Our office buys by tender for public depots that pack food aid and medical supplies. We need a six-axis palletizing arm on its own stand, with a first tool for cartons.

1. 300 a year, at no more than EUR 28,000 each without the control cabinet, which we hold.
2. 50 kg at the tool flange, tool and goods together. Flange: ISO 9409-1-100-6-M8.
3. The first tool lifts cartons of up to 12 kg and 300 mm high, with tops from 200 x 200 mm, also out of roll containers 500 mm deep.
4. With the tool pointing down, it serves carton tops 300 to 1,150 mm above the floor, 1.0 to 1.65 m from the turning axis. For later tools, the wrist centre reaches 2,000 mm.
5. Turning range 300 degrees; 90 degrees in 2 s with 50 kg at full stretch. Top speeds from floor to flange: 120, 100, 120, 180, 180 and 260 deg/s.
6. Cartons land within 3 mm of the taught spot.
7. If power or air fails, arm and carton stay where they are. After six months with the cabinet off, it starts without a reference run.
8. A runaway at top speed with full load is caught on the three main axes. What gives way is cheap to renew.
9. Floor space 1.3 x 1.3 m; 1,100 kg in all. Arms move between depots, so they need points for lifting and lashing.
10. Supply: 380 V three-phase, 7 kW, and air at 6 bar, by floor cables. Carton dust, 5 to 40 °C, IP54.
11. Any motor can be changed on site without taking the arm down. Bearings, seals and keys follow catalogue standards, since we tender spares openly.
12. The maker is a general machine builder. Tooling may cost EUR 15,000 for any one piece, and two fitters with a hoist assemble each arm.

The designer's answer:

**What the cartons ask of the arm**

The 50 kg rating sizes the drives, and the carton heights size the links. The suction tool I settle on below ends 842 mm from the wrist centre, so a carton top at 1,150 mm puts the wrist at 1,992 mm.

I choose a shoulder axis 255 mm ahead of the turning axis, a lower arm of 920, and a forearm of 1,015 that lies 260 above the elbow axis. The wrist centre then reaches 255 + 920 + √(1,015² + 260²) = 2,223 mm.

**How high the stand must be**

The shoulder lies 530 mm above the base. Standing on the floor, the arm would serve tops only up to about 1,075 mm at 1.65 m, which is too low. Longer links would cure that but load the shoulder more. A stand of 300 mm lifts the limit to about 1,375 mm and adds nothing to any drive.

Over the whole carton zone the wrist lies 808 to 1,816 mm from the shoulder axis. The joints allow 514 to 1,968.

**Weight beyond the shoulder**

The worst case is the arm stretched level. I reckon with 75 kg for the lower arm, 90 for the elbow with its motors, 22 for the forearm and 25 for the wrist. With the payload at 2.17 m, the shoulder moment is 1,063 + 338 + 812 + 306 + 483 = about 3,000 N m.

- **Balancer.** The shoulder reducer is rated for 3,700 N m, so I leave a balancer out, with its cost and wear.
- **Elbow motor in the turret, with a link rod.** This takes 18.7 kg off the elbow and saves 18.7 x 9.81 x 0.92 = 169 N m. That is 6 %, for a rod, more bearings and less fold. The motor stays at the elbow.
- **Wrist motors at the wrist.** Three motors of 6.55 kg, 1.05 m further out, would add about 200 N m to shoulder and elbow, and the wrist would grow too thick to work beside a stack. They stand above the elbow and drive through three concentric shafts of 45, 30 and 15 mm.

**Six drives against their loads**

Each rating is motor torque x ratio x 0.85, or the reducer's own rating if that is less.

- **J1:** 22 N m x 147.5 gives 2,758; the reducer allows 2,000 N m. The stretched arm with its rotor has about 780 kg m², so 90 degrees take 2√(1.57 x 780 / 2,000) = 1.6 s. The main bearings take 8,800 N m of tilting against about 3,800.
- **J2:** 27 x 171 gives 3,924; the reducer allows 3,700 against 3,000.
- **J3:** 12 x 145 gives 1,479, set down as 1,470, against about 1,100 with the elbow's own overhang.
- **J4 and J5:** 245 each. The payload at the flange asks 50 x 9.81 x 0.2 = 98.
- **J6:** 122, enough for 50 kg held 0.24 m off its axis.

At the speeds asked for, the main motors turn at up to 2,950 of 3,000 rpm, and the wrist motors at up to 4,130 of 4,500. Wound for 400 V, the main motors would reach only about 3,000 x 380/400 = 2,850 rpm on the depots' 380 V, too slow for J1 and J3. So their windings are for 3,000 rpm on 380 V. They draw 5 % more current, 11.6, 14.7 and 7.4 A, and their cables bear 13.5, 18 and 10. The wrist motors are wound for 400 V and still reach 4,275 rpm.

All the reducers are bought cycloidal units whose main bearings carry the next link. J1's spur pair sits ahead of its reducer, so its play of 0.24 mm at a radius of 91 shrinks by 47 and moves the flange by only 0.14 mm.

**Wrist gears that let every motor out**

The three pinions mesh with a stack of gears of 49, 54 and 59 teeth that grow away from the motor plate. Each pinion passes the smaller gears with at least 1 mm to spare, so any wrist motor pulls straight out. The wrist axes turn one another slightly through the shafts, and the controller corrects for it.

**Castings at 300 a year**

Die-casting tools for housings of this size would break the tooling limit. Sand patterns and core boxes should fit it, and cores give hollow links and closed gear rooms.

Base, turret and lower arm are ductile iron, for stiffness where weight costs little. Elbow housing, forearm and the two wrist housings are A356 in T6, because each kilogram costs 9 N m of shoulder torque at the elbow and 19 at the wrist. All have draft, and only their seats, pads and holes are machined.

The stand is welded from flame-cut and laser-cut S235. Its top plate is faced after welding. Spur gears are hobbed and case-hardened 16MnCr5. Guards, trays and most covers are cut sheet, which needs no press tools.

**Ten lines through the turning axis**

A loop outside the turret would need floor room and could snag. The lines rise through a tube with a bore of 62 and twist freely over 500 mm, from a holder in the base to a clamp on the turret. That is 170 / 0.5 = 340 deg/m, so cable rated for 360 is needed.

From there the cables for the elbow and wrist run in a conduit round the shoulder and up the lower arm. The tool hose has a sprung reserve loop, which pays out to the wrist.

**Catching a runaway**

At J1 a 40 mm steel post under the turret strikes a rib on the base and bends. It should absorb 1,800 J, against ½ x 780 x 2.09² = 1,700 J. A set screw holds it, so it can be drawn and renewed.

J2 and J3 have polyurethane buffers of 2,200 and 800 J. I estimate 1,720 and 740 J, falling load included.

**A tool that holds without power**

Side clamps would need gaps between cartons. Four suction cups of 80 mm span 162 mm and fit the smallest top. A 12 kg carton in full swing at 1.65 m pulls sideways with about 100 N, 150 mm below the cups. The most loaded cup then bears 118/4 + 15/(2 x 0.082) = 121 N of its 170, and 159 N if the pull runs diagonally across the cups. Cardboard asks for a twofold reserve, so cartons must swing slower, at a pull of 40 N: 118/4 + 6/(0.082 x √2) = 81 N. A quarter turn then takes 1.6 x √(100/40) = 2.5 s. If J1's brake of 32 N m stops the swing, the pull is at least 12 x 1.65 x 32 x 147.5 / 780 = 120 N, and one cup bears 118/4 + 18/(0.082 x √2) = 185 N, more than it holds.

The supply valve is open at rest, and a non-return valve keeps the vacuum for a time if air fails. The tool ends 642 mm beyond the flange, which suits the roll containers.

**Assembly and service**

The fitters build upwards. J1 reducer, turret and sump cover go on the base, and the base goes on the stand. Then come the J1 motor and the J2 unit, and the lower arm with its J3 reducer. Elbow, shafts, forearm, wrist, harness and tool follow.

Every gear room has grease plugs. Reamed 6 mm holes in neighbouring links set the zero of each axis.

**Check against the brief**

1. Volume and price: not costed; offers for parts and tooling and the fitters' hours are to be summed before release. Sand castings, one flange size for the three main motors, three equal wrist motors, a plate-built stand and no balancer serve the price.
2. Payload and flange: met with the load at the flange. This rests on estimated masses.
3. Cartons and containers: the cups hold 12 kg by calculation, with little in hand on a diagonal pull at full swing; grip on real cartons, in an emergency stop too, and room in the containers to be tested before release.
4. Working zone and reach: met, about 1,375 mm high at 1.65 m, and 2,223 mm.
5. Range and quarter turn: met, 340 degrees and about 1.6 s; cartons take 2.5 s, to spare the cups. Speeds: met at J5 and J6, whose motors need at most about 3,100 of 4,275 rpm. The three main axes need up to 98 % of their motors' top speed on 380 V, 2,950 of 3,000 rpm, and J4 97 %, 4,130 of 4,275, which leaves little for a weak supply, so they are to be tested before release.
6. Placing within 3 mm: to be tested.
7. Holding: met for the arm, whose J2 brake holds 32 x 171 = 5,470 N m. Without air, leaks through the cardboard use up the vacuum in time, so how long the cups hold is to be tested. In the end the carton falls, a miss: before release the tool needs a vacuum pump with its own battery, which takes over as the vacuum sinks and lasts until the carton is taken off by hand. Its weight, room and running time are to be worked out, and it is to be tried with air and power off. A power cut or emergency stop in mid-swing throws the carton off, a miss too: before release the drives must slow the arm before the brakes close, in a power cut on the energy of its own swing. At a pull of 40 N that takes up to half a quarter turn, 45 degrees in 1.25 s. Whether the guarding at the depots allows such a run-on, and whether the swing feeds drives and brakes for so long, is to be worked out with the cabinet. Restart: met. The encoder battery lasts 2.6 Ah / 0.2 mA = 13,000 h, or 18 months.
8. Runaway: a miss as drawn. J1 and J3 have under a tenth in hand, and a load far ahead of the flange would use up J3's. Nor do the sums count a motor that still drives: at J2 its peak adds 8,000 x 0.04 / 0.198 = 1,620 J, too much for the buffer. The drives must cut the torque first, or all three stops must take it too. The post also stops the arm hard. It bends 22 degrees over a lever of about 55 mm, so it takes its 1,800 J in 21 mm, with some 86,000 N, or 18,000 N m at its radius of 214. About 13,000 N m of that tilts J2's main bearings, which are rated for 7,000. A thicker post alone would strike harder still, so before release it must both take more and give way further. The J3 buffers must be longer, and narrower too: at 100 instead of 85 and their present width, they would pass a wrist motor by only 0.2 mm. That takes a few degrees off J3's range, which the carton zone can spare. The sizes of post and buffers, and what rib, stop block and main bearings then bear, are to be worked out, and the stops then tested.
9. Floor space: met, 1.16 x 1.16 m. Mass: 942 kg by estimate, to be weighed. Four threads for eye bolts and two lashing brackets are there; a stiff load can hang on two of the eyes, so what these M16 eyes bear is to be worked out, and then the lift tried with the arm folded.
10. IP54, temperature and full speed on 380 V: to be tested. 7 kW: a miss at full load, as J2 and J3 lifting together at top speed take 3,000 x 1.745 + 1,100 x 2.094 = 7,540 W before losses. The controller must cap their joint power, or the buyer allow short peaks, which is still to be asked. Air: an 8 mm line brings the 6 bar to the ejector; its pressure loss is to be worked out.
11. Motor change: met, if whatever the motor's brake holds up is propped first. Bearings, seals and keys are catalogue sizes.
12. Tooling and labour: not costed; no piece needs a die or press tool.

The changes still due before release aren't in the model: it has the stiff post and the shorter J3 buffers, and lacks the vacuum pump with its battery and the slowing by the drives before the brakes close.

One more weak spot stays open. With the lower arm 130 degrees forward, the conduit bends to about 63 mm, close to its limit of 60. That is under four times the 17 mm signal trunk inside, and moving cables usually need at least 7.5 times. The carton zone needs only about 30 degrees, so that end is not for every cycle, but J2's range must still shrink or the conduit's loop grow. I accept that the first tool uses only half the payload; heavier goods need another tool.

design.py (build123d, millimetres) builds the pieces and their assembly, and ends with product, the parts list, where each made piece names the folder of its shop programs. Its other words: bodies: what moves as one, the first standing still; joins: how the copies of a body hold; joints: a tree, each at 0 in the pose drawn; couples: gears, screws, belts and cables; cables: drawn only; order: each copy with the way it comes from, and how far; show: about six seconds of the product at work; stands: false if it is held, hung or bolted down; mounted: what a wall, door or bench holds; yearly: how many are made in a year; spec: the ratings, loads, sizes and flows of such a product; drives: what moves each axis; tools: tool points with their payload; tolerances: datums, sizes and fits that matter, by piece. Part 1 of 6:

FILE: design.py
"""Six-axis palletizing robot of the 50 kg class on a welded pedestal, with a long vacuum tool."""

import functools
import math
from bisect import bisect
from itertools import accumulate

from build123d import *


# ---------------------------------------------------------------- axes and pose
PEDESTAL_H = 300
J2_AHEAD, J2_HIGH = 255, 530
LOWER_ARM = 920
ELBOW_OFFSET, FOREARM = 260, 1015
WRIST = 200
ARM_ANGLE, FOREARM_ANGLE, TOOL_ANGLE = 137.5, -20, -1  # above level

# ---------------------------------------------------------------- fits, threads, casting
PILOT_PLAY, WIDE_PLAY = 0.04, 0.1  # off a spigot in a bored seat, and in a milled one over 100
PRESS, NIP, SNUG = 0.04, 0.02, 0.01  # a post or bush in steel and iron; a dowel, or a bearing in a big or soft seat; a small bearing in steel, and any on its shaft
SLIP = 0.01  # a keyed gear's ground bore over its shaft, H7 on h6: it goes on and off by hand
LEAD_IN = 0.8
EDGE_BREAK, CAST_EDGE = 1, 2  # the chamfer of cut edges that a hand meets, wide enough for the scatter of flame and sand; the radius of small cast edges
CLEARANCE = {3: 3.4, 4: 4.5, 5: 5.5, 6: 6.6, 8: 9, 10: 11, 12: 13.5, 16: 17.5, 20: 22}
HEAD = {3: 5.5, 4: 7, 5: 8.5, 6: 10, 8: 13, 10: 16, 12: 18, 16: 24, 20: 30}
HEAD_SEAT = {4: 8, 5: 10, 6: 11, 8: 15, 10: 18, 12: 20, 16: 26, 20: 36}
SOCKET = {3: 2.5, 4: 3, 5: 4, 6: 5, 8: 6, 10: 8, 12: 10, 16: 14, 20: 17}
PITCH = {3: 0.5, 4: 0.7, 5: 0.8, 6: 1, 8: 1.25, 10: 1.5, 12: 1.75, 16: 2, 20: 2.5}
KEYS = {5: (5, 3, 2.3), 6: (6, 3.5, 2.8), 10: (8, 5, 3.3)}  # DIN 6885, width: height, depth in the shaft, in the hub
WASHERS = {6: (6.4, 12, 1.6), 8: (8.4, 15, 1.6), 12: (13, 24, 2.5), 20: (21, 34, 3)}  # hardened, thread: bore, outside, thickness
DOWELS, DOWEL_PLAY = {6: (16, 8), 8: (20, 11)}, 0.2  # diameter: length, pressed length; a spigot centres each joint, the dowel only clocks it
SPRING_PIN = 12  # ISO 8752, heavy
CIRCLIPS = {15: (1, 14.3, 1.1, 3.6, 2.2, 1.7, 3.3), 30: (1.5, 28.6, 1.6, 5, 3.5, 2, 4.2), 45: (1.75, 42.5, 1.85, 6.7, 4.7, 2.5, 5.6),  # DIN 471, shaft: thickness, groove, its width, lug, back, plier hole, gap
            24: (1.2, 25.2, 1.3, 4.4, 2.6, 2, 3.5), 55: (2, 58, 2.15, 6.8, 5, 2.5, 7.5), 75: (2.5, 78, 2.65, 7.8, 6.6, 3, 10)}  # DIN 472, bore
SPIRAL_RINGS = {15: 1.4, 24: 2.2}  # retaining rings without lugs, for the same grooves: radial wall
DRAFT, STOCK = 1.2, 3
GROOVES = {1.5: (2.1, 1.15), 2: (2.7, 1.55), 2.5: (3.4, 2)}  # O-rings, cord: width and depth of the groove
RINGS = {"J1 case": (310, 2.5), "J1 carrier": (312, 2.5), "J1 screw": (20, 2.5), "Tube": (65.5, 2.5), "J2 case": (255, 2.5), "J3 case": (204, 2.5), "J3 carrier": (122, 2.5), "Main motor": (120, 2.5),
         "Wrist motor": (100, 2.5), "Motor plate": (228, 2.5), "J4 case": (140, 2.5), "J4 carrier": (90, 2.5), "J5 case": (140, 1.5), "J5 carrier": (108, 1.5), "Wrist cover": (168, 2), "Cartridge": (63, 2),
         "J6 case": (95, 2.5), "Vacuum block": (78, 2.5), "Tube flange": (74, 2.5), "J3 port": (14, 2.5), "J2 port": (40, 2.5), "Sump": (288, 2.5)}  # bore, cord
BACKLASH = 0.12
PLUG_D, PLUG_SEAT, PLUG_TAP = 10, 18, 10  # DIN 908 and DIN 906, M10x1
# Mastering: each axis has a reamed hole in both of its links. With the lower arm upright, the forearm level and the wrist straight,
# a pin passes through both (J2, J3) or a gauge with two pins stands in them (J1, J4 to J6)
GAUGE_D, GAUGE_DEEP = 6, 8

TOP, BOTTOM = (Align.CENTER, Align.CENTER, Align.MAX), (Align.CENTER, Align.CENTER, Align.MIN)
FLIP = Rot(180, 0, 0)
ALONG_X, AGAINST_X = Rot(0, 90, 0), Rot(0, -90, 0)
NEAR, FAR = Rot(90, 0, 0), Rot(-90, 0, 0)


def polar(r, angle, centre=(0, 0)):
    return (centre[0] + r * math.cos(math.radians(angle)), centre[1] + r * math.sin(math.radians(angle)))


def ring(r, count, start=0.0, centre=(0, 0)):
    return [polar(r, start + 360 * k / count, centre) for k in range(count)]


def grid(xs, ys):
    return [(x, y) for x in xs for y in ys]


def flipped(points):
    return [(x, -y) for x, y in points]


def up(z):
    return Pos(0, 0, z)


# ---------------------------------------------------------------- pedestal
PEDESTAL_X = -80
FLOOR_W, FLOOR_T = 1160, 20
TOP_L, TOP_W, TOP_T = 660, 520, 29  # faced from plate of 30
LEG_T, LEG_IN, LEG_DEEP = 12, 80, 110
LEG_H = PEDESTAL_H - FLOOR_T - TOP_T
LEG_Y = TOP_W / 2 - LEG_DEEP / 2
WEB_L = TOP_L / 2 - LEG_IN - 2 * LEG_T
GUSSET_L, GUSSET_TIP, GUSSET_FLAT, GUSSET_X = 228, 85, 20, 250
ANCHORS, ANCHOR_HOLE = [p for p in grid((-500, 0, 500), (-490, 0, 490)) if p != (0, 0)], 24

# ---------------------------------------------------------------- motors
BIG_MOTOR = dict(square=180, pilot=114.3, circle=200, screw=12, flange=18, shaft=35, reach=58, key=(10, 32), seal="Main motor", oil_seal=(40, 55, 8), stator=150, brake=55, cap=(104, 28), rotor=(92, 90), sockets=((0, 13), (0, 37)))
SHOULDER_MOTOR = dict(BIG_MOTOR, stator=175, rotor=(92, 115))
ELBOW_MOTOR = dict(BIG_MOTOR, stator=115, brake=50, rotor=(92, 55))
WRIST_MOTOR = dict(square=110, pilot=95, circle=130, screw=8, flange=12, shaft=19, reach=55, key=(6, 32), seal="Wrist motor", oil_seal=(24, 35, 7), stator=120, brake=52, cap=(92, 24), rotor=(54, 60), sockets=((18, 12), (-18, 12)))
MOTOR_SPIGOT, SHAFT_SHOULDER = 4, 6
MOTOR_CABLES, SIGNAL_CABLE, AIR_LINE, BATTERY_LEAD = {1: 13, 2: 15, 3: 11, 4: 9, 5: 9, 6: 9}, 6, 8, 5
SIGNAL_TRUNK, BRANCH_D = 17, 22  # the encoder cables of J3 to J6 and the valve cable in one jacket; the two cables of J1, or of J2, in their wrap
# The lines that pass J1: diameter, place in the entry plate (across, up), place in the cable tube
LINES = {"J1 power": (MOTOR_CABLES[1], (-20, 0), (-11, -14)), "J2 power": (MOTOR_CABLES[2], (-86, 0), (-5, 16)), "J3 power": (MOTOR_CABLES[3], (-64, 9), (10, 15)),
         "J4 power": (MOTOR_CABLES[4], (-42, 9), (-12, 3)), "J5 power": (MOTOR_CABLES[5], (-42, -9), (5, 2)), "J6 power": (MOTOR_CABLES[6], (-64, -9), (18, 5)),
         "J1 encoder": (SIGNAL_CABLE, (60, 2), (-5, -4)), "J2 encoder": (SIGNAL_CABLE, (20, 2), (-18, 12)), "signal trunk": (SIGNAL_TRUNK, (40, 2), (6, -14)), "air": (AIR_LINE, (84, 23), (19, -6))}
GROMMETS, IN_TUBE = ", ".join(str(d) for d, *_ in LINES.values()), {name: at for name, (*_, at) in LINES.items()}
STAR = {"J3 power": (-11, 5), "J4 power": (-2, -13), "J5 power": (-11, -7), "J6 power": (-2, 13), "signal trunk": (8, -3), "air": (8, 11)}  # the lines that go on past J3, and their places in the bundle


def motor_holes(motor, centre=(0, 0)):
    return ring(motor["circle"] / 2, 4, 45, centre)


# ---------------------------------------------------------------- base, from its underside
BASE_REAR, BASE_FRONT, BASE_HALF, FOOT_H = -365, 235, 226, 26
DRUM_R, DRUM_H, BASE_WALL = 193, 155, 13
REAR_BOX_X, REAR_BOX_HALF, REAR_BOX_H = -232, 206, 222
BASE_BOLTS = [(x, s * y) for x, y in ((-206, 203), (-168, 203), (168, 200), (208, 166)) for s in (-1, 1)]
BASE_DOWELS, DOWEL_SLOT = grid((-120, 120), (205,)), 4  # the second stands in a slot that is so much longer
HATCH_X, HATCH, HATCH_T, GASKET_T = -300, (64, 220), 3, 1
HATCH_SCREWS = grid((HATCH_X - 43, HATCH_X + 43), (-112, 0, 112))
BOX_Z, BOX_W, BOX_H, BOX_DEEP, BOX_T = 135, 290, 140, 82, 2
BOX_PAD_HALF, BOX_PAD_H = 176, BOX_Z + BOX_H / 2 + 4
WINDOW = (200, 80)
BOX_SCREWS = grid((-50, 50), (-BOX_W / 2 - 14, BOX_W / 2 + 14))  # up, across
ENTRY_SCREWS, ENTRY_T, EARTH_SCREW = grid((-108, 108), (-30, 30)), 5, (-130, 0)  # across, up
RELIEFS, RELIEF_W, RELIEF_H = {0: 140, -250: 64}, 40, 6  # for a bar under the foot, place: length
DATUM_PAD = (-126, -80)
# The robot is lifted by four eye bolts DIN 580 M16, 500 kg a pair at 45 degrees, which come out once it stands
LIFT_EYES, EYE_BOSS_R, EYE_H, EYE_TAP = grid((-178,), (-148, 148)) + grid((190,), (-118, 118)), 23, 148, 32
BASE_GAUGE = Pos(0, 3 - DRUM_R, DRUM_H - 15) * NEAR

# ---------------------------------------------------------------- hard stops of J1 to J3, just past the range
# J1: a ductile post under the turret meets a rib on the base. It bears the motor's 24 kN unbent, takes 1800 J by bending 22 degrees, and is then renewed:
# with J1 at 90 degrees and its set screw out, it is drawn down by its thread, past the base's drum.
STOP_R, STOP_RIB_T, STOP_RIB_H = 214, 28, 180
POST_D, POST_L, POST_SHANK, POST_DEEP, POST_PULLER = 40, 75, 46, 70, (10, 20)
POST_GROOVE_Z, POST_GROOVE_W, POST_GROOVE_D, POST_SCREW_L = 35, 9, 42, 20
# J2 and J3: a cast lug squeezes a buffer, at J2 against a boss of the turret, at J3 against a block that half of the reducer's own screws clamp.
# Unbraked from top speed, stretched, with the payload and falling through the stroke, the arm brings 1720 J to the J2 stop and 740 J to that of J3.
# buffer: width, height and length; top: the height of boss or block; spread: from its middle to a buffer's; lead: from there to the lug's, as they touch;
# at, lug: where it and the lug stand on their links; relief: how far its outer corners are set back, for the wrist motors to pass
J2_STOP = dict(inner=158, buffer=(80, 50, 100), joules=2200, top=124, draft=DRAFT, spread=59, relief=0, lead=22, at=225, lug=-12.5, tail=238, gauge=(168, 14))
J3_STOP = dict(inner=99.5, buffer=(40, 42, 85), joules=800, top=58, draft=0, spread=40, relief=12, lead=28.5, at=150, lug=25, tail=152, gauge=(117, 0))
STOP_END, STOP_GRIP, WING_T, WING_ANGLE = 25, 45, 5, 89
STOP_SCREW_ANGLES, WING_SCREW_ANGLES = (-7.5, 7.5), [side * (22.5 + 15 * k) for side in (-1, 1) for k in range(5)]
BUFFER_GRIP, BUFFER_TAP = 10, 20
ZERO_ARM, ZERO_BEND = 90, -90  # the mastering pose
J2_GAUGE, J3_GAUGE = [polar(stop["gauge"][0], stop["at"] + stop["gauge"][1] - zero) for stop, zero in ((J2_STOP, ZERO_ARM), (J3_STOP, ZERO_BEND))]

# ---------------------------------------------------------------- J1, from the reducer's seat on the base
J1_PILOT, J1_FLANGE, J1_FLANGE_H, J1_CARRIER, J1_FACE = 300, 370, 65, 322, 85
J1_CASE_SCREWS, J1_CASE_GRIP, J1_SEAT_DEEP = ring(174, 16, 11.25), 25, 28
J1_CARRIER_SCREWS, J1_DOWEL = [polar(120, a) for a in range(-135, 136, 30)], (142, 0)
J1_SLEEVE, J1_COLLAR, J1_GEAR_Z, J1_GEAR_W = 125, 145, 18, 20  # the gear's place is from the carrier's face
J1_GEAR_SCREWS, J1_CRANKS = ring(55, 6, 30), ring(86, 3)
J1_RATIO, SPUR_MODULE, J1_GEAR_TEETH, J1_PINION_TEETH = 47, 2, 91, 29
J1_MOTOR_X = -SPUR_MODULE * (J1_GEAR_TEETH + J1_PINION_TEETH) / 2
TUBE_D, TUBE_BORE, TUBE_FOOT, TUBE_L, TUBE_TAIL = 70, 62, -23, 176, 33
TUBE_SCREWS, TUBE_RING = ring(45, 4, 45), (TUBE_D, 90, 10)  # bearing 6814 and both lip seals
# The grease goes in over the gears and down through the reducer into a sump, which drains through the base's far side. Heights are from the base's underside.
SUMP_Z, SUMP_BORE, SUMP_D, SUMP_T, SUMP_SPIGOT = 108, 280, 326, 12, 3
SUMP_SCREWS, HOLDER_SCREWS = ring(155, 12, 15), ring(54, 4, 45)
J1_DRAIN = (Pos(0, DRUM_R - 2.5, SUMP_Z + 8.5) * FAR, 52)

# ---------------------------------------------------------------- turret, from the J1 carrier's face
TURRET_Z = PEDESTAL_H + DRUM_H + J1_FACE
DECK_R, DECK_UNDER, DECK_H, DOME_R, DOME_H, PAD_H = 178, -5, 44, 114, 56, 76
PAD_X, PAD_HALF = (-218, -22), 140
HORN_X, HORN_Y, HORN_UNDER, BEAM_BOLT = (-184, -70), -296, 2, (-164, 43)
HORN_WALL, HORN_POCKET_Y, HORN_ROOF = 34, (-256, -156), 28  # the horn is cored out from below
J2_Z = PEDESTAL_H + J2_HIGH - TURRET_Z
J2_DRUM_R, J2_SEAT, J2_MOTOR_SEAT, J2_WELL_R, J2_DRUM_FAR = 153, 70, 5, 130, 52
GEAR_ROOM_H = 44
GUARD_Y, GUARD_T, GUARD_BEND, GUARD_FOOT = 134, 6, 10, 40
GUARD_SCREWS = grid((-95, -45), (GUARD_Y - 26,))
# The J1 branch lies in a curl, clipped flat on the near guard, 15 inside the plane that the arm's lug sweeps. The clip of the J2 branch is on the far guard
CURL, CURL_R, CURL_CLIPS, FAR_CLIP = (-36, 163), 68, (-90, 0, 62), (70, 200)
CLIP_W, CLIP_T, CLIP_SCREW, CLIP_END = 12, 1.4, (19, 0), 25
NEAR_CLIP_SEATS = [NEAR * Pos(*polar(CURL_R, a, CURL), GUARD_Y) * Rot(0, 0, a + 180) for a in CURL_CLIPS]
FAR_CLIP_SEAT = NEAR * Pos(*FAR_CLIP, GUARD_T - GUARD_Y) * Rot(0, 0, 70)
# The J1 bundle twists on the axis over a free length, from the cable holder in the base, loose through the cable tube and past the stop boss, to a clamp on an arm of the far guard
TWIST_L, BUNDLE_D, BUNDLE_WAY, BUNDLE_ARM_W, BUNDLE_ARM_END, BEND_RELIEF = 500, 54.5, 80, 20, -46, 10
TRAY_SCREWS = grid((-132, -88), (-246, -226))
TURRET_PLUGS, TURRET_PLUG_Z = [(6, 84), (42, 74)], 53  # the grease's inlet and a vent
J2_PLUGS = ring(106, 2, 90)  # the grease's inlet and a vent; it leaves through the lower arm, on the axis
STOP_BOSS = Pos(J2_AHEAD, 0, J2_Z) * NEAR * Rot(0, 0, J2_STOP["at"])
BOSS_GAUGE = STOP_BOSS * Pos(*polar(*J2_STOP["gauge"]), J2_STOP["top"])
POST_SEAT = Pos(STOP_R, 0, DECK_UNDER) * FLIP
POST_LOCK = Pos(STOP_R + POST_GROOVE_D / 2 + POST_SCREW_L, 0, DECK_UNDER + POST_GROOVE_Z) * ALONG_X
TURRET_GAUGE = Pos(0, -DECK_R, DECK_H / 2) * NEAR

# ---------------------------------------------------------------- J2 and J3 reducers
J2_PILOT, J2_FLANGE, J2_FLANGE_T, J2_FACE, J2_SPIGOT, J2_RATIO = 250, 296, 25, 85, 160, 171
J2_CASE_R, J2_FIRST_HOLE = 138, 5
J2_CASE_SCREWS, J2_SPIGOT_H = ring(J2_CASE_R, 24, J2_FIRST_HOLE), 6
J2_ARM_SCREWS = [polar(113, group + a) for group in range(-60, 300, 60) for a in (-16.5, -5.5, 5.5, 16.5)]
J3_PILOT, J3_FLANGE, J3_FLANGE_T, J3_FACE, J3_SPIGOT, J3_RATIO = 200, 246, 35, 95, 110, 145
J3_CASE_R, J3_FIRST_HOLE = 112, 7.5
J3_CASE_HOLES, J3_CASE_SCREWS = ring(J3_CASE_R, 24, J3_FIRST_HOLE), [polar(J3_CASE_R, J3_STOP["at"] + 180 + a) for a in (*STOP_SCREW_ANGLES, *WING_SCREW_ANGLES)]
STOP_SCREWS, WING_SCREWS = [[polar(J3_CASE_R, a) for a in angles] for angles in (STOP_SCREW_ANGLES, WING_SCREW_ANGLES)]
J3_CARRIER_SCREWS = [polar(78, quarter + a) for quarter in range(0, 360, 90) for a in (-22, 0, 22)]
J2_DOWEL, J3_CARRIER_PINS, CARRIER_PIN_DEEP = (0, -100), ring(78, 2, 45), 14
J3_PORT = (-32, 58)  # the grease leaves by the reducer's back

# ---------------------------------------------------------------- lower arm: x to J3, z toward the viewer
ARM_FACE, ARM_MID, ARM_DISC, ARM_BACK = J2_SEAT + J2_FACE, 182, 200, 278
ARM_BOSS_R, ARM_GRIP = 135, 28
ARM_J3_FACE = 135
ARM_ROWS = [(-52, 42, 104, 164, 208), (-10, 24, 121, 162, 216), (50, -4, 122, 161, 228), (110, -62, 118, 160, 244), (180, -110, 113, 160, 262), (260, -109, 108, 160, 270),
            (450, -104, 104, 160, 272), (660, -106, 107, 160, 272), (790, -113, 116, 160, 273), (LOWER_ARM, -134, 134, 160, 275), (LOWER_ARM + 146, -134, 134, 160, 275)]
ARM_ROOM_ROWS = [(134, -72, 100, 171, 238), (170, -90, 102, 171, 247), (210, -98, 101, 171, 255), (270, -98, 97, 171, 260), (450, -94, 94, 171, 262), (660, -96, 97, 171, 262), (790, -103, 106, 171, 263),
                 (LOWER_ARM, -124, 124, 171, 265), (LOWER_ARM + 134, -124, 124, 171, 265)]
ARM_FULLNESS = (2.8, 5)
LUG, LUG_R, LUG_Z, LUG_RECESS = (-205, 100), 56, (174, 203), (60, 18)
LUG_SCREWS = ring(43, 6, 15, LUG)
EARS, EAR_HOLE = [(906, 144), (956, 150)], 10.5
J2_OUTLET = (up(ARM_DISC), ARM_DISC - ARM_FACE)
J3_OUTLET, J3_OUTLET_Z = (LOWER_ARM + J3_PORT[0], J3_PORT[1]), (ARM_J3_FACE + 15.2, 266)
CORE_HOLES, CORE_HOLE_D, CORE_PAD_D = (330, 600), 64, 104
CORE_COVER_SCREWS = ring(43, 4, 45)
CHANNEL_X, CHANNEL_W, CHANNEL_H, CHANNEL_T = (185, 668), 82, 20, 4
CHANNEL_PADS = (300, 555)
CLAMP_XS, TIE_X = (212, 258, 592, 642), 425
HEAD_PAD, HEAD_ANGLE = (972, -58), -22

# ---------------------------------------------------------------- elbow: x along the forearm from J3, z toward the viewer
ELBOW_FACE, ELBOW_R, J3_MOTOR_SEAT, ELBOW_GRIP, LUG_H = ARM_J3_FACE - J3_FACE, 125, -3, 28, 43
PLATE_X, PLATE_T, BOX_HALF, BOX_FAR, BOX_CORNER = 136, 20, 124, 138, 30
GEARBOX_X, GEARBOX_FRONT, GEARBOX_BORE, GEARBOX_WALL_X = PLATE_X + PLATE_T, 262, 222, 226
# The gears grow away from the motor plate, so each pinion passes the other axes' gears 1 clear.
WRIST_PINION_TEETH, WRIST_GEAR_TEETH, WRIST_GEAR_W = {4: 21, 5: 26, 6: 26}, {4: 59, 5: 54, 6: 49}, 12
WRIST_MOTOR_ANGLES = {4: 135, 5: 225, 6: 0}  # about the forearm, from its far side
GEAR_PLANES = {4: 202, 5: 186, 6: 168}
PLATE_SCREWS = [(sx * a, sy * b) for a, b in ((114, 84), (84, 114)) for sx in (-1, 1) for sy in (-1, 1)]
PLATE_DOWEL = (100, 100)
HARNESS_SCREWS, HARNESS_CLAMP_X, HARNESS_TURN, HARNESS_T = grid((PLATE_X + PLATE_T / 2,), (-22, 22)), 100, 55, 4
VALVE_PAD_H, VALVE_SCREWS = 130, grid((176, 226), (-24, 24))
ELBOW_PLUG, ELBOW_PLUG_Z, ELBOW_DRAIN_Z = (206, 186), 112, -128
J3_INLET = (Pos(-119, 14.5, 24) * AGAINST_X, 90)  # place and length of the grease way
ELBOW_BOSSES, ELBOW_BOSS_Z = grid((238,), (268, 298)), 111  # tapped for the user's gear

# ---------------------------------------------------------------- forearm and J4, stations from J3
FOREARM_END, FOREARM_FLANGE, FOREARM_FLANGE_T, FOREARM_SPIGOT = 778, 184, 18, 130
FOREARM_SCREWS, FOREARM_DOWEL = ring(82, 12, 15), (0, 82)
BELL_R, COLLAR_R, COLLAR, COLLAR_TAP, J4_PORT_L = 88, 73, (696, 712), 9, 26
COLLAR_SCREWS = [Rot(0, 0, a) * Pos(COLLAR_R, 0, sum(COLLAR) / 2) * ALONG_X for a in range(15, 360, 30)]  # they close the threads for a hose holder
BULKHEAD = (726, 740)  # keeps the J4 grease in the bell
J4_PORTS = [Rot(0, 0, a) * Pos(BELL_R, 0, BULKHEAD[1] + 7) * ALONG_X for a in (0, 180)]
FOREARM_GAUGE = Pos(-BELL_R, 0, FOREARM_END - 7) * AGAINST_X
J4_PILOT, J4_FLANGE, J4_FLANGE_T, J4_FACE, J4_RATIO = 136, 176, 25, 35, 49
J4_CASE_SCREWS = ring(79, 12, 15)
J4_CARRIER_SCREWS = [polar(57, side + a) for side in (0, 180) for a in (-50, -30, -10, 10, 30, 50)]
J4_DOWEL = (0, 57)
OUTER_D, MIDDLE_D, INNER_D = 45, 30, 15
OUTER_END, NEEDLE_D, NEEDLE_L, BUSH_D, BUSH_L = 764, 21, 12, 35, 20
OUTER_BEARING_X, BEARING_BOSS_X = GEARBOX_WALL_X + 1, GEARBOX_WALL_X - 6

# ---------------------------------------------------------------- wrist, from its centre
WRIST_REAR, WRIST_FLANGE, WRIST_FLANGE_T = FOREARM_END + J4_FACE - FOREARM, 136, 14
WRIST_DRUM_R, WRIST_HALF, WRIST_BORE, WRIST_FLOOR = 60, 48, 72, -36
BIG_MITRE, SMALL_MITRE = (2, 32, 10), (1.5, 26, 7)  # module, teeth, face
BIG_HUB, SMALL_HUB, SMALL_TOE = 64, 36, 15.8  # from the apex to the hub's end, and to the small gear's front face
CHEEK_IN, RING_OUT, RING_R = 51, 76, 97
J5_PILOT, J5_FLANGE, J5_FLANGE_T, J5_BACK, J5_RATIO = 136, 164, 12, 95, 49
J5_CASE_SCREWS = ring(75.5, 12, 15)
J5_CARRIER_SCREWS = [polar(48, a) for a in (-116, -87, -58, -29, 0, 29, 58, 87, 116)]
COVER_SCREWS = ring(90, 16, 11.25)
CROSS_MODULE, CROSS_TEETH, CROSS_W = 1.5, 64, 10
CROSS_X = CROSS_MODULE * CROSS_TEETH
CHEEK_R, CHEEK_OUT, CHEEK_ROOM_R, CHEEK_FLOOR, CHEEK_COVER_T = 64, 82, 52, 66, 4
CHEEK_SCREWS = [polar(58, a) for a in (90, 150, 210, 270)] + [polar(58, a, (CROSS_X, 0)) for a in (90, 30, -30, -90)] + [(CROSS_X / 2, 58), (CROSS_X / 2, -58)]
CARTRIDGE_PILOT, CARTRIDGE_D, CARTRIDGE_END = 45, 70, 64
CARTRIDGE_SCREWS, NOSE_CARTRIDGE_SEAT = ring(27.5, 4, 45), CHEEK_IN + 5  # a wall stays between the seat and the open fork
NOSE_R, NOSE_END, J6_PILOT, J6_BACK, J6_FLANGE_T, J6_FACE, J6_CARRIER, J6_RATIO = 62, 158, 92, 134, 12, 180, 80, 33
J6_CASE_SCREWS = ring(54, 12, 15)
J6_CARRIER_SCREWS = ring(23, 6, 0)
J5_DOWEL, J6_DOWEL = polar(48, 145), polar(33, 30)
WRIST_GAUGES = [Pos(WRIST_REAR + WRIST_FLANGE_T / 2, 0, WRIST_FLANGE / 2), Pos(0, WRIST_DRUM_R, 14) * FAR]  # J4, J5
TILT_GAUGES = [Pos(0, RING_R, 63) * FAR, Pos(NOSE_END - 8, NOSE_R, 0) * FAR]  # J5, J6
# Each grease room has an inlet and, across the gears from it, an outlet: place and length of the way
MITRE_PORT, NOSE_INLET = (Pos(-120, 0, -46) * FLIP, 14), (Pos(122, -18, RING_OUT), 62)
TILT_PORTS = [(Pos(126, NOSE_R, 0) * FAR, 38), (Pos(-CHEEK_R, 0, -CHEEK_FLOOR - 7) * AGAINST_X, 14), (Pos(CROSS_X + CHEEK_R, 0, -CHEEK_FLOOR - 7) * ALONG_X, 14)]
CARTRIDGE_LOCK, LOCK_SCREW_L, LOCK_TAP = Pos(WRIST_REAR + 26, 0, -(WRIST_BORE - PILOT_PLAY) / 2) * FLIP, 10, 13  # the tip of the set screw that keeps the pinion cartridge from turning
FLANGE_D, FLANGE_RECESS, FLANGE_PIN = 125, 63, polar(50, 90)  # ISO 9409-1-100-6-M8
FLANGE_SCREWS, FLANGE_GAUGE = ring(50, 6, 0), Pos(0, FLANGE_D / 2, J6_FACE + 4) * FAR

# ---------------------------------------------------------------- dress: trays, guards, brackets
TRAY_T, TRAY_X, TRAY_Y, TRAY_H = 4, (-150, 262), (-216, HORN_Y), 66
CONDUIT_D, HOSE_D, CLAMP_W, CLAMP_FOOT = 42.5, 40, 18, 4  # corrugated conduit of nominal width 36: bore 36, outside 42.5
CONDUIT_Y, AIR_ANGLE, TIE_W, TIE_T = -252, 45, 4.8, 1.3  # the air line is tied to the conduit's outside
BUNDLE_X, BUNDLE_Z = BUNDLE_D / 2 + CLAMP_FOOT, PEDESTAL_H + SUMP_Z - SUMP_T + TWIST_L + CLAMP_W / 2 - TURRET_Z
BUNDLE_SEAT = Pos(BUNDLE_X, 0, BUNDLE_Z) * AGAINST_X
TRAY_CLAMP_XS = (40, 140)
TRAY_FLOOR_END, TRAY_RELIEF = TRAY_CLAMP_XS[1] + 12, 14  # only the wall goes on, so that the J2 loop can dip when the arm leans far forward
BRACKET_XS, BRACKET_T, BRACKET_GRIP, BEAM_T = (-110, 230), 30, 14, 20
BRACKET_BOLTS, WALL_SCREWS = [(-10, 25), (-17, 60), (17, 60)], grid(BRACKET_XS, (102, 128))
MOUTH, MOUTH_Z, MOUTH_ANGLE, MOUTH_LIP = (-242, -214), 142, -45, 52
HEAD_CHANNEL_X, HEAD_CLAMP_XS, HEAD_TIE_X = (-42, 150), (0, 92), 46
VALVE_X, VALVE_ROOF_X, VALVE_HALF, VALVE_ROOF, VALVE_H, VALVE_T, VALVE_TAB = (134, 320), 52, 44, 12, 62, 4, 50
HOSE_ARM_X, HOSE_ARM_SCREWS, HOSE_GUIDE_XS = (140, 668), grid((156, 304), (-24, 0)), (500, 648)
GUIDE_BORE, GUIDE_HIGH = 46, 30
# The hose slides in its guides. Behind them it lies in a loop that a spring reel draws back, and that pays out 450 to the wrist
RESERVE_X, RESERVE_R, REEL_X, REEL_D = 275, 130, 62, 64
TERMINAL_X, TERMINAL_SCREWS = 280, grid((258, 302), (0,))
BOARD_CORNER, BOARD_INLET, BOARD_OUTLET = 3, (42, -7), (0, 17)
BOARD, BOARD_AT, BOARD_HOLES, STANDOFF = (110, 56, 1.6), (-48, 0), grid((-50, 50), (-23, 23)), 10  # under the hatch cover, away from the 400 V terminals
BATTERY_AT, BATTERY_HOLES = (60, 0), grid((-36, 36), (0,))
BATTERY_ENTRY, EARTH_STUD = (0, 24), (-40, -52)
SOCKET_X, SOCKET_Z, SOCKET_D, GLAND_X = 40, 56, 32, 112
POWER_SOCKET, POWER_CUTOUT, POWER_HOLES = (-66, 0), (108, 35), grid((-65, 65), (-16, 16))  # heavy-duty housing, size 24 B
LID_AT, LID, LID_OPENING, LID_HOLES, CLINCH_HOLE = (74, 0), 120, 94, grid((-54, 54), (-54, 54)), 5.4

# ---------------------------------------------------------------- tool, from the wrist's centre; x to its far side
DIAMOND_HEAD, DIAMOND_SHANK, DIAMOND_PLAY = 9.5, 6, 0.02  # of the pin that stands in the flange, f7 in H7
TOOL_PLATE_T, TOOL_TUBE_D, TOOL_TUBE_WALL, TOOL_END, TOOL_END_T = 18, 80, 3, 760, 10
HEAD_HALF, HEAD_LOW, HEAD_HIGH, HEAD_START = 66, -86, 46, 522
BLOCK_Y, BLOCK_HALF, BLOCK_T, PLENUM = -18, 62, 44, (70, 30)
BLOCK_SCREWS, CUPS, CUP_TAP, BLOCK_CORNER = grid((-52, 52), (-16, 16)), grid((-41, 41), (-41, 41)), 28, 18
CORNER_R = (BLOCK_HALF - BLOCK_CORNER) * math.sqrt(2) + BLOCK_CORNER
CUP_WAYS = [(Rot(0, 0, a) * Pos(CORNER_R, 0, BLOCK_T / 2) * ALONG_X, 48) for a in range(45, 360, 90)]
VACUUM_WAY = (Pos(0, BLOCK_HALF, PLENUM[1] / 2) * FAR, 30)
CUP_THREAD, CUP_PITCH = 13.16, 1.337  # G1/4
TRAY_WALL_H, SIDE_X, SIDE_CLAMP = 56, (530, 612), (570, 6)
HOOD_X, HOOD_HALF, HOOD_H, HOOD_LEAN = (562, 688), 44, 76, 40
EJECTOR_Y = 54
HOOD_SCREWS, EJECTOR_SCREWS, EJECTOR_PORTS = grid((-EJECTOR_Y, EJECTOR_Y), (572, 610)), grid((EJECTOR_Y,), (697, 751)), grid((EJECTOR_Y,), (711, 725, 739))
TOOL_VALVE_X, TOOL_VALVE_HOLES = 630, grid((-17.5, 17.5), (9,))


# ================================================================ features
def drill(place, points, d, depth):
    """Holes from the plane of place, into its -z."""
    with Locations(*[place * Pos(*p) for p in points]):
        Cylinder(d / 2, depth, align=TOP, mode=Mode.SUBTRACT)


def counterbore(place, points, thread, seat, depth):
    """Screw holes with the heads' seats that far under the plane of place."""
    drill(place, points, HEAD_SEAT[thread], seat)
    drill(place, points, CLEARANCE[thread], depth)


def bore(place, d, depth):
    """A fitting bore with its lead-in."""
    with Locations(place):
        Cylinder(d / 2, depth, align=TOP, mode=Mode.SUBTRACT)
        Cone(d / 2, d / 2 + LEAD_IN, LEAD_IN, align=TOP, mode=Mode.SUBTRACT)


def face_off(place, d, high=30, inner=0):
    """Takes away what stands above the plane of place, in a circle or ring."""
    add(place * turned([(d, 0, high)], [(inner, 0, high)] if inner else [], 0), mode=Mode.SUBTRACT)


def skim(place, length, width, high=30):
    """Takes away what stands above the plane of place, in a rectangle."""
    with Locations(place):
        Box(length, width, high, align=BOTTOM, mode=Mode.SUBTRACT)


def rims(part, *levels):
    """The outlines of a piece's flat faces at these heights."""
    return [face.outer_wire() for z in levels for face in part.faces().filter_by(Plane.XY).filter_by_position(Axis.Z, z - 0.01, z + 0.01)]


def break_edges(wires):
    chamfer([edge for wire in wires for edge in wire.edges()], EDGE_BREAK)


def o_ring_groove(place, name):
    """In the face at place, which looks along its z."""
    (inside, cord), (width, deep) = RINGS[name], GROOVES[RINGS[name][1]]
    face_off(place * up(-deep), inside + cord + width, deep, inside + cord - width)


def circlip_slot(d, z):
    """Where the groove of a circlip that stands on z begins and ends."""
    t, _, width, *_ = CIRCLIPS[d]
    return z + (t - width) / 2, z + (t + width) / 2


def circlip_groove(place, d, z):
    """In a shaft or bore of d along the z of place."""
    (z0, z1), groove = circlip_slot(d, z), CIRCLIPS[d][1]
    face_off(place * up(z0), max(groove, 2 * d - groove), z1 - z0, min(groove, 2 * d - groove))


def dowel_hole(place, at, d, loose=False, play=DOWEL_PLAY):
    """The hole that a dowel is pressed into, or the one that it enters."""
    length, pressed = DOWELS[d]
    drill(place, [at], *((d + play, length - pressed + 1) if loose else (d - NIP, pressed)))


def gauge_holes(*places):
    for place in places:
        drill(place * up(1), [(0, 0)], GAUGE_D, GAUGE_DEEP + 1)


def port(place, length):
    """A drilled way with a plug's thread at its mouth."""
    drill(place * up(3), [(0, 0)], PLUG_D, PLUG_TAP + 3)
    drill(place, [(0, 0)], PLUG_D - 1, length)


def keyway(place, d, width, length):
    """A closed keyway in a shaft of d along z, on its +x side."""
    add(place * Pos(d / 2 - KEYS[width][1], 0, 0) * ALONG_X * slab(slot(length, width), 0, d), mode=Mode.SUBTRACT)


def hub_keyway(d, width, z0, z1):
    with Locations((0, 0, z0)):
        Box(d / 2 + KEYS[width][2], width, z1 - z0, align=(Align.MIN, Align.CENTER, Align.MIN), mode=Mode.SUBTRACT)


def contour(steps, edge, sign):
    """(r, z) along steps (d, z0, z1) or tapers (d0, d1, z0, z1), with the edges that stand out broken."""
    spans = [(s[0] / 2, s[-3] / 2, s[-2], s[-1]) for s in steps]
    points = []
    for k, (r0, r1, z0, z1) in enumerate(spans):
        before = sign * (r0 - spans[k - 1][1]) if k else math.inf
        after = sign * (r1 - spans[k + 1][0]) if k + 1 < len(spans) else math.inf
        start = [(r0 - sign * edge, z0), (r0, z0 + edge)] if edge and r0 and r0 == r1 and before > 2.5 * edge else [(r0, z0)]
        end = [(r1, z1 - edge), (r1 - sign * edge, z1)] if edge and r1 and r0 == r1 and after > 2.5 * edge else [(r1, z1)]
        points += [p for p in start + end if not points or p != points[-1]]
    return points


def contours(outside, inside=(), edge=0.5):
    """The outer and the inner contour of a round piece; a bore of 0 is solid metal."""
    return contour(outside, edge, 1), contour(inside or [(0, outside[0][-2], outside[-1][-1])], edge, -1)


def revolved(points):
    with BuildPart() as part:
        with BuildSketch(Plane.XZ):
            Polygon(*points, align=None)
        revolve(axis=Axis.Z)
    return part.part


def turned(outside, inside=(), edge=0.5):
    outer, inner = contours(outside, inside, edge)
    return revolved(outer + inner[::-1])


def outline(points, radius=0):
    """A polygon with rounded corners; a third number gives a corner its own radius."""
    turn = sum(a[0] * b[1] - b[0] * a[1] for a, b in zip(points, [*points[1:], points[0]]))
    with BuildSketch() as sketch:
        Polygon(*[p[:2] for p in (points if turn > 0 else points[::-1])], align=None)
        for p in points:
            if r := p[2] if len(p) > 2 else radius:
                fillet(sketch.vertices().sort_by_distance((p[0], p[1], 0))[0], r)
    return sketch.face()


def rectangle(x0, x1, y0, y1, radius=0):
    return outline([(x0, y0), (x1, y0), (x1, y1), (x0, y1)], radius)


def window(size, centre, radius):
    return rectangle(centre[0] - size[0] / 2, centre[0] + size[0] / 2, centre[1] - size[1] / 2, centre[1] + size[1] / 2, radius)


def fanned(points, angle):
    """The points turned by the angle, and then their mirror image about x."""
    half = [polar(math.hypot(x, y), math.degrees(math.atan2(y, x)) + angle) for x, y in points]
    return half + flipped(half)[::-1]


def lug_outline(stop):
    """Its flanks lie flat on the buffers as they touch."""
    flank = [(x, -stop["buffer"][2] / 2) for x in (stop["inner"] + 6, stop["tail"])]
    return Rot(0, 0, stop["lug"]) * outline(fanned(flank, stop["lead"]), 5)


def stop_outline(stop):
    """Of a stop's boss or block: about the joint's axis, its middle on +x."""
    inner, (width, _, length) = stop["inner"], stop["buffer"]
    with BuildSketch() as sketch:
        add(outline(fanned([(0.8 * inner, -length / 2), (inner + width, -length / 2), (inner + width - stop["relief"], -length / 2 - STOP_END)], stop["spread"])))
        Circle(inner, mode=Mode.SUBTRACT)
        fillet(sketch.vertices(), 2)
    return sketch.face()


def buffer_seats(stop):
    """On the two ends of a stop's boss or block."""
    width, high, length = stop["buffer"]
    return [Rot(0, 0, s * stop["spread"]) * Pos(stop["inner"] + width / 2, -s * length / 2, stop["top"]) * Rot(s * stop["draft"], 0, 0) * up(-high / 2) * Rot(-90 * s, 0, 0) for s in (-1, 1)]


def widened(face, by):
    return Face(face.outer_wire().offset_2d(by))


def disc(r, centre=(0, 0)):
    return Face(Wire.make_circle(r)).moved(Pos(*centre))


def slot(length, width):
    with BuildSketch() as sketch:
        SlotOverall(length, width)
    return sketch.face()


def slab(face, z0, z1, draft=0):
    """The face drawn from z0 to z1, narrowing by the draft."""
    start = face.moved(up(z0))
    if z1 < z0:
        start = Face(start.wrapped.Complemented())
    return Solid.extrude_taper(start, (0, 0, z1 - z0), draft) if draft else Solid.extrude(start, (0, 0, z1 - z0))


def drafted(face, z0, z1, mid=0):
    """Both halves of a cast prism that is parted at mid."""
    return [slab(face, mid, z, DRAFT) for z in (z0, z1) if z != mid]


def cast_rib(face, z0, z1, mid):
    """Both halves of a cast prism, with its edges rounded."""
    return [softened(half, CAST_EDGE, end=end) for half, end in zip(drafted(face, z0, z1, mid), (0, -1))]


def roofed(face, z0, z1, reach=200):
    """The face drawn from z0 to z1, with draft on both flat sides away from the plane y = 0."""
    fall = reach * math.tan(math.radians(DRAFT))
    with BuildPart() as part:
        add(slab(face, z0 - 5, z1 + 5))
        add(Plane.YZ.location * slab(outline([(0, z0), (reach, z0 + fall), (reach, z1 - fall), (0, z1), (-reach, z1 - fall), (-reach, z0 + fall)]), -reach, reach), mode=Mode.INTERSECT)
    return part.part


def cone(r, z0, z1, centre=(0, 0), draft=DRAFT):
    """A cast boss of r at z0, narrowing toward z1."""
    tip = r - abs(z1 - z0) * math.tan(math.radians(draft))
    return Solid.make_cone(r, tip, abs(z1 - z0), Plane((*centre, z0), x_dir=(1, 0, 0), z_dir=(0, 0, z1 - z0)))


def softened(solid, radius, axis=Axis.Z, end=-1):
    """The solid with the edges of its first or last face rounded."""
    return solid.fillet(radius, solid.faces().sort_by(axis)[end].outer_wire().edges())


def spur(module, teeth):
    """Involute teeth of 20 degrees, the first on +x."""
    pitch = module * teeth / 2
    base, tip, root = pitch * math.cos(math.radians(20)), pitch + module, pitch - 1.25 * module
    involute = lambda r: math.degrees(math.tan(a := math.acos(min(base / r, 1))) - a)
    half = lambda r: math.degrees((math.pi * module / 4 - BACKLASH / 2) / pitch) + involute(pitch) - involute(r)
    foot = max(base, root + 0.35 * module)
    toe = half(foot) + math.degrees(0.12 * module / root)
    edges = []
    for k in range(teeth):
        at = lambda r, a: (*polar(r, 360 * k / teeth + a), 0)
        flank = lambda s: [at(r, s * half(r)) for r in (foot, pitch, tip)]
        edges += [Edge.make_line(at(root, -toe), flank(-1)[0]), Edge.make_three_point_arc(*flank(-1)), Edge.make_line(flank(-1)[2], flank(1)[2]),
                  Edge.make_three_point_arc(*flank(1)[::-1]), Edge.make_line(flank(1)[0], at(root, toe)), Edge.make_line(at(root, toe), at(root, 360 / teeth - toe))]
    return Face(Wire(edges))


def folded(points, t, y0, y1, radius=None):
    """Sheet of t along the middle line points (x, z), from y0 to y1, bent square at an inner radius of t, or the one given."""
    ways = [(Vector(b) - Vector(a)).normalized() for a, b in zip(points, points[1:])]
    sides = {1: [], -1: []}
    for p, before, after in zip(points, [Vector(), *ways], [*ways, Vector()]):
        across, turn = Vector(0, 0, t / 2).cross(before + after), round(before.cross(after).Z)
        for s, side in sides.items():
            side.append((p[0] + s * across.X, p[1] + s * across.Y, abs(turn) * ((radius or t) + t * (turn != s))))
    return NEAR * slab(outline(sides[1] + sides[-1][::-1]), -y1, -y0)


# ================================================================ sculpted bodies
def section(x, y0, y1, z0, z1, n, mid, slope, side):
    """The outline across X at x: y0 to y1 wide at height mid, z0 to z1 high. n: 2 an ellipse, 3 full, 6 nearly square; (above, below) if they differ. Both halves lean in from mid by slope, the draft."""
    y, half, edges = (y0 + y1) / 2, (y1 - y0) / 2, []
    for high, power in zip((z1 - mid, z0 - mid), n if isinstance(n, tuple) else (n, n)):
        if abs(high) < 1e-6:
            edges.append(Edge.make_line((x, y1, mid), (x, y0, mid)))
            continue
        lean = min(slope * abs(high), 0.6 * half)
        turns = [k * math.pi / 400 for k in range(401)]
        rise = [abs(math.sin(t)) ** (2 / power) if 0 < k < 400 else 0 for k, t in enumerate(turns)]
        fine = [Vector(x, y + (half - lean * r) * math.copysign(abs(math.cos(t)) ** (2 / power), math.cos(t)), mid + high * r) for t, r in zip(turns, rise)]
        run = [0, *accumulate((b - a).length for a, b in zip(fine, fine[1:]))]
        spots = [(bisect(run, s := run[-1] * k / 12) - 1, s) for k in range(1, 12)]
        points = [fine[0], *(fine[i] + (fine[i + 1] - fine[i]) * ((s - run[i]) / (run[i + 1] - run[i])) for i, s in spots), fine[-1]]
        ways = [Vector(0, -lean, way * high).normalized() * (run[-1] / 12) for way in (1, -1)]
        edges.append(Edge.make_spline(points, ways, parameters=list(range(13)), scale=False))
    return Wire([edges[side < 0], Edge.make_line((x, y0, mid), (x, y1, mid))] if side else edges)


def rounded(s, depth, how):
    """Rows that close the end s over depth: a "dome", a barrel about "y" or "z" (which narrows at its tip, for draft), or "flat" with an edge of that radius."""
    x, y0, y1, z0, z1, n, mid = s
    y, out = (y0 + y1) / 2, []
    for f in (0.12, 0.2, 0.3, 0.4, 0.5, 0.6, 0.7, 0.8, 0.87, 0.93, 0.97, 0.99, 1):
        fy, fz = {"dome": (f, f), "y": (1, f), "z": (f, 1 - (1 - f) ** 4 * 1.3), "flat": (1, 1)}[how]
        edge = abs(depth) * (1 - f) * (how == "flat")
        out.append((x + depth * (1 - math.sqrt(1 - f * f)), y + (y0 - y) * fy + edge, y + (y1 - y) * fy - edge, mid + (z0 - mid) * fz + edge, mid + (z1 - mid) * fz - edge, n, mid))
    return out

def even(rows):
    """Rows at even steps, on curves that pass through the given ones and never overshoot them: a loft through uneven sections bulges."""
    flat = [(*r[:5], *(r[5] if isinstance(r[5], tuple) else (r[5], r[5])), r[6]) for r in rows]
    steps = [math.hypot(b[0] - a[0], max(abs(v - u) for u, v in zip(a[1:5], b[1:5]))) for a, b in zip(flat, flat[1:])]
    rates = [[(v - u) / h for u, v in zip(a, b)] for a, b, h in zip(flat, flat[1:], steps)]
    slopes = [rates[0], *([2 * p * q / (p + q) if p * q > 0 else 0 for p, q in zip(a, b)] for a, b in zip(rates, rates[1:])), rates[-1]]
    out, count = [], min(max(round(sum(steps) / 15), 20), 40)
    for i in range(count):
        s, k = i * sum(steps) / (count - 1), 0
        while k < len(steps) - 1 and s > steps[k]:
            s, k = s - steps[k], k + 1
        t, h = s / steps[k], steps[k]
        r = [(1 + 2 * t) * (1 - t) ** 2 * a + t * (1 - t) ** 2 * h * p + t * t * (3 - 2 * t) * b + t * t * (t - 1) * h * q for a, b, p, q in zip(flat[k], flat[k + 1], slopes[k], slopes[k + 1])]
        out.append((*r[:5], (r[5], r[6]), r[7]))
    return out


def laid(rows, wall, start, end, past):
    rows = [(*r[:5], r[5] if len(r) > 5 else 2.5, r[6] if len(r) > 6 else (r[3] + r[4]) / 2) for r in rows]
    if wall:
        slope = lambda k, i: (rows[min(k + 1, len(rows) - 1)][i] - rows[max(k - 1, 0)][i]) / (rows[min(k + 1, len(rows) - 1)][0] - rows[max(k - 1, 0)][0])
        rows = [(r[0], *(r[i] + wall * math.hypot(1, slope(k, i)) * (1 if i % 2 else -1) for i in range(1, 5)), *r[5:]) for k, r in enumerate(rows)]
    for way, how in ((1, start), (-1, end)):
        first, rest = (rows[0], rows[1:]) if way > 0 else (rows[-1], rows[-2::-1])
        first = (first[0] + way * (wall if how else -past * bool(wall)), *first[1:])
        rows = ((rounded(first, way * max(how[0] - wall, 1), how[1]) if how else [first]) + rest)[::way]
    return even(rows)


def body(rows, wall=0.0, start=None, end=None, side=0, past=1.0, draft=1.5, at=Plane.XY):
    """A smooth solid along X through rows (x, y0, y1, z0, z1, n, mid); n and mid may be left off; mid = z0 (a flat bottom) is for solid bodies with square or dome ends only.
    start, end: (depth, "dome", "y", "z" or "flat") closes that end inside the first or last x, round or with an edge radius, and the next row lies further in than depth; None cuts it square and leaves it open.
    With wall: the room inside, which runs past an open end. side: 1 or -1 gives only what lies above or below mid; a room then reaches 1 past it, so that a half shell is the one less the other. at: where X, Y and Z lie."""
    rows = [(*r[:6], r[6] - side * bool(wall)) for r in laid(rows, wall, start, end, past)]
    near = [(rows[max(k - 1, 0)], rows[min(k + 1, len(rows) - 1)]) for k in range(len(rows))]
    steep = [min(math.hypot(1, max(abs(b[1] - a[1]), abs(b[2] - a[2])) / (b[0] - a[0])), 4) for a, b in near]
    return Solid.make_loft([at * section(*r, math.tan(math.radians(draft)) * s, side) for r, s in zip(rows, steep)])


# ================================================================ castings
@functools.cache
def base_skin():
    with BuildPart() as part:
        add(softened(slab(rectangle(BASE_REAR - STOCK, BASE_FRONT, -BASE_HALF, BASE_HALF, 24), -STOCK, FOOT_H, DRAFT), 4))
        add(softened(cone(DRUM_R, 0, DRUM_H + STOCK), 3))
        add(softened(slab(rectangle(-300, -134, -182, 182, 14), 0, 152, DRAFT), 10))
        add(softened(slab(rectangle(60, 208, -134, 134, 18), 0, 150, DRAFT), 14))
        add(softened(slab(rectangle(BASE_REAR - STOCK + 0.5, REAR_BOX_X, -REAR_BOX_HALF, REAR_BOX_HALF, 22), 0, REAR_BOX_H - 3, DRAFT), 14))
        add(slab(rectangle(HATCH_X - 53, HATCH_X + 53, -124, 124, 10), REAR_BOX_H - 16, REAR_BOX_H + STOCK, DRAFT))
        add(slab(rectangle(BASE_REAR - STOCK - 3, BASE_REAR + 20, -BOX_PAD_HALF, BOX_PAD_HALF, 12), -STOCK, BOX_PAD_H, 1.05))
        add(softened(slab(rectangle(-250, -J1_FLANGE / 2 - 5, -STOP_RIB_T / 2, STOP_RIB_T / 2, 4), 140, STOP_RIB_H, DRAFT), CAST_EDGE))
        add([cone(EYE_BOSS_R + 3, 0, EYE_H + STOCK, at) for at in LIFT_EYES])
        add(softened(slab(rectangle(*DATUM_PAD, -BASE_HALF - 5, -BASE_HALF + 10, 3), -STOCK, FOOT_H - 5, DRAFT), CAST_EDGE))
    return part.part


@functools.cache
def base_room():
    """The core, with its prints: open below, at the reducer's seat, the hatch and the connector window."""
    with BuildPart() as part:
        add(softened(cone(DRUM_R - BASE_WALL - 3, -40, DRUM_H - 30), 8))
        add(softened(slab(rectangle(-300, -148, -168, 168, 10), -40, 152 - BASE_WALL - 8, DRAFT), 6))
        add(softened(slab(rectangle(-200, -80, -130, 130, 10), -40, DRUM_H - 31, DRAFT), 6))
        add(softened(slab(rectangle(60, 195, -120, 120, 10), -40, DRUM_H - 32, DRAFT), 6))
        add(softened(slab(rectangle(BASE_REAR + 15, REAR_BOX_X - BASE_WALL, -192, 192, 12), -40, REAR_BOX_H - 16, DRAFT), 8))
        add(cone(DRUM_R - BASE_WALL, DRUM_H, SUMP_Z - STOCK), mode=Mode.SUBTRACT)
        add([cone(SUMP_BORE / 2 - STOCK, SUMP_Z - 10, DRUM_H), cone(J1_PILOT / 2 - STOCK, DRUM_H - J1_SEAT_DEEP + STOCK, DRUM_H + 30)])
        add(slab(rectangle(HATCH_X - HATCH[0] / 2, HATCH_X + HATCH[0] / 2, -HATCH[1] / 2, HATCH[1] / 2, 12), REAR_BOX_H - 30, REAR_BOX_H + 25, DRAFT))
        add(up(BOX_Z) * AGAINST_X * slab(rectangle(-WINDOW[1] / 2, WINDOW[1] / 2, -WINDOW[0] / 2, WINDOW[0] / 2, 14), -BASE_REAR - 30, -BASE_REAR + 20, DRAFT))
        add([softened(cone(EYE_BOSS_R, EYE_H, EYE_H - EYE_TAP - 10, at), 5, end=0) for at in LIFT_EYES], mode=Mode.SUBTRACT)
    return part.part


def make_base():
    with BuildPart() as part:
        add(base_skin())
        add(base_room(), mode=Mode.SUBTRACT)
        skim(FLIP, 900, 600)
        add([Pos(x, y) * slab(slot(RELIEFS[x], RELIEF_W), 0, RELIEF_H) for x, y in grid(RELIEFS, (-BASE_HALF, BASE_HALF))], mode=Mode.SUBTRACT)
        face_off(up(DRUM_H), J1_FLANGE + 10, STOCK + 1)
        bore(up(DRUM_H), J1_PILOT, J1_SEAT_DEEP)
        sump = up(SUMP_Z) * FLIP
        face_off(sump, SUMP_D + 6, STOCK + 1)
        drill(sump, [(0, 0)], SUMP_BORE, DRUM_H - SUMP_Z)
        drill(sump, SUMP_SCREWS, 6, 14)
        port(*J1_DRAIN)
        drill(up(DRUM_H), J1_CASE_SCREWS, 12, 26)
        drill(up(EYE_H + 10), LIFT_EYES, 2 * EYE_BOSS_R + 2, 10)
        drill(up(EYE_H), LIFT_EYES, 16, EYE_TAP)
        gauge_holes(BASE_GAUGE)
        skim(Pos(HATCH_X, 0, REAR_BOX_H), 120, 260)
        drill(up(REAR_BOX_H), HATCH_SCREWS, 6, 12)
        counterbore(up(FOOT_H + 1), BASE_BOLTS, 20, 2, 40)
        drill(FLIP, flipped(BASE_DOWELS[:1]), 16, 40)
        add(Pos(*BASE_DOWELS[1]) * slab(slot(16 + DOWEL_SLOT, 16), 0, 40), mode=Mode.SUBTRACT)
        rear = Pos(BASE_REAR, 0, BOX_Z) * AGAINST_X
        skim(rear, 400, 500)
        drill(rear, BOX_SCREWS, 6, 14)
        drill(rear * Rot(0, 0, -90), ENTRY_SCREWS + [EARTH_SCREW], 6, 13)
        break_edges(rims(part, REAR_BOX_H))
        chamfer(part.edges().filter_by(Axis.Y).sort_by_distance((BASE_REAR, 0, BOX_PAD_H))[0], EDGE_BREAK)
    return part.part


@functools.cache
def turret_skin():
    """Parted on the plane y = 0."""
    under = DECK_UNDER - 5.5
    hub = (J2_AHEAD, J2_Z)
    with BuildPart() as part:
        add([roofed(disc(DECK_R), under, DECK_H), roofed(disc(DOME_R), 20, DOME_H)])
        prisms = drafted(rectangle(*PAD_X, under + 0.5, PAD_H + STOCK + 2, 6), -PAD_HALF, PAD_HALF)
        prisms += drafted(rectangle(*HORN_X, HORN_UNDER, PAD_H + STOCK + 5, 10), 0, STOCK - HORN_Y)
        prisms += drafted(outline([(62, under + 2, 4), (252, under + 2, 6), (256, 86, 60), (345, 190, 10), (125, 300, 10), (100, 90, 60), (62, 50, 4)]), -J2_DRUM_FAR + 4, J2_SEAT - 4)
        prisms += [cone(J2_DRUM_R, 0, J2_SEAT + STOCK, hub), softened(cone(J2_DRUM_R, 0, -J2_DRUM_FAR, hub), 4, end=0)]
        prisms += [slab(rectangle(80, 125, 215, 272, 4), 0, J2_SEAT - 6, DRAFT)]
        add([NEAR * p for p in prisms])
        add(STOP_BOSS * slab(widened(stop_outline(J2_STOP), J2_STOP["top"] * math.tan(math.radians(DRAFT))), 0, J2_STOP["top"], DRAFT))
        pocket = outline([(118, 45), (178, 45), (180, 84), (230, 84), (256, 120), (166, 150, 30), (132, 198, 6)], 10)
        beside_boss = outline([(118, 45), (178, 45), (178, 90), (125, 143, 6)], 10)
        hollows = [cone(J2_PILOT / 2 - STOCK, J2_SEAT + 5, 35, hub), cone(J2_WELL_R, -J2_DRUM_FAR - 2, -J2_MOTOR_SEAT - STOCK, hub, 3),
                   softened(slab(beside_boss, J2_SEAT, 20, 2), 3, end=0), softened(slab(pocket, -J2_DRUM_FAR, -1, 2), 3)]
        add([NEAR * h for h in hollows], mode=Mode.SUBTRACT)
    return part.part


@functools.cache
def turret_room():
    """The core of the J1 gear room and the cable way, with its prints."""
    half = [(-204, 56), (-176, 56), (-176, 86), (-204, 86), (-204, 128), (-56, 128), (-56, 104), (-104, 104), (-104, 48), (-70, 48)]
    with BuildPart() as part:
        add(softened(cone(103, -45, GEAR_ROOM_H), 6))
        add(slab(outline(half + flipped(half)[::-1], 7), 12, 54))
        add(softened(cone(35, -45, 20, (J1_MOTOR_X + 2, 0)), 4))
        add(cone(TUBE_D / 2 - STOCK, 30, PAD_H + 35))
    return part.part


@functools.cache
def horn_pocket():
    """The core under the horn."""
    return softened(slab(rectangle(HORN_X[0] + HORN_WALL, HORN_X[1] - HORN_WALL, *HORN_POCKET_Y, 12), DECK_UNDER, PAD_H - HORN_ROOF, DRAFT), 8)
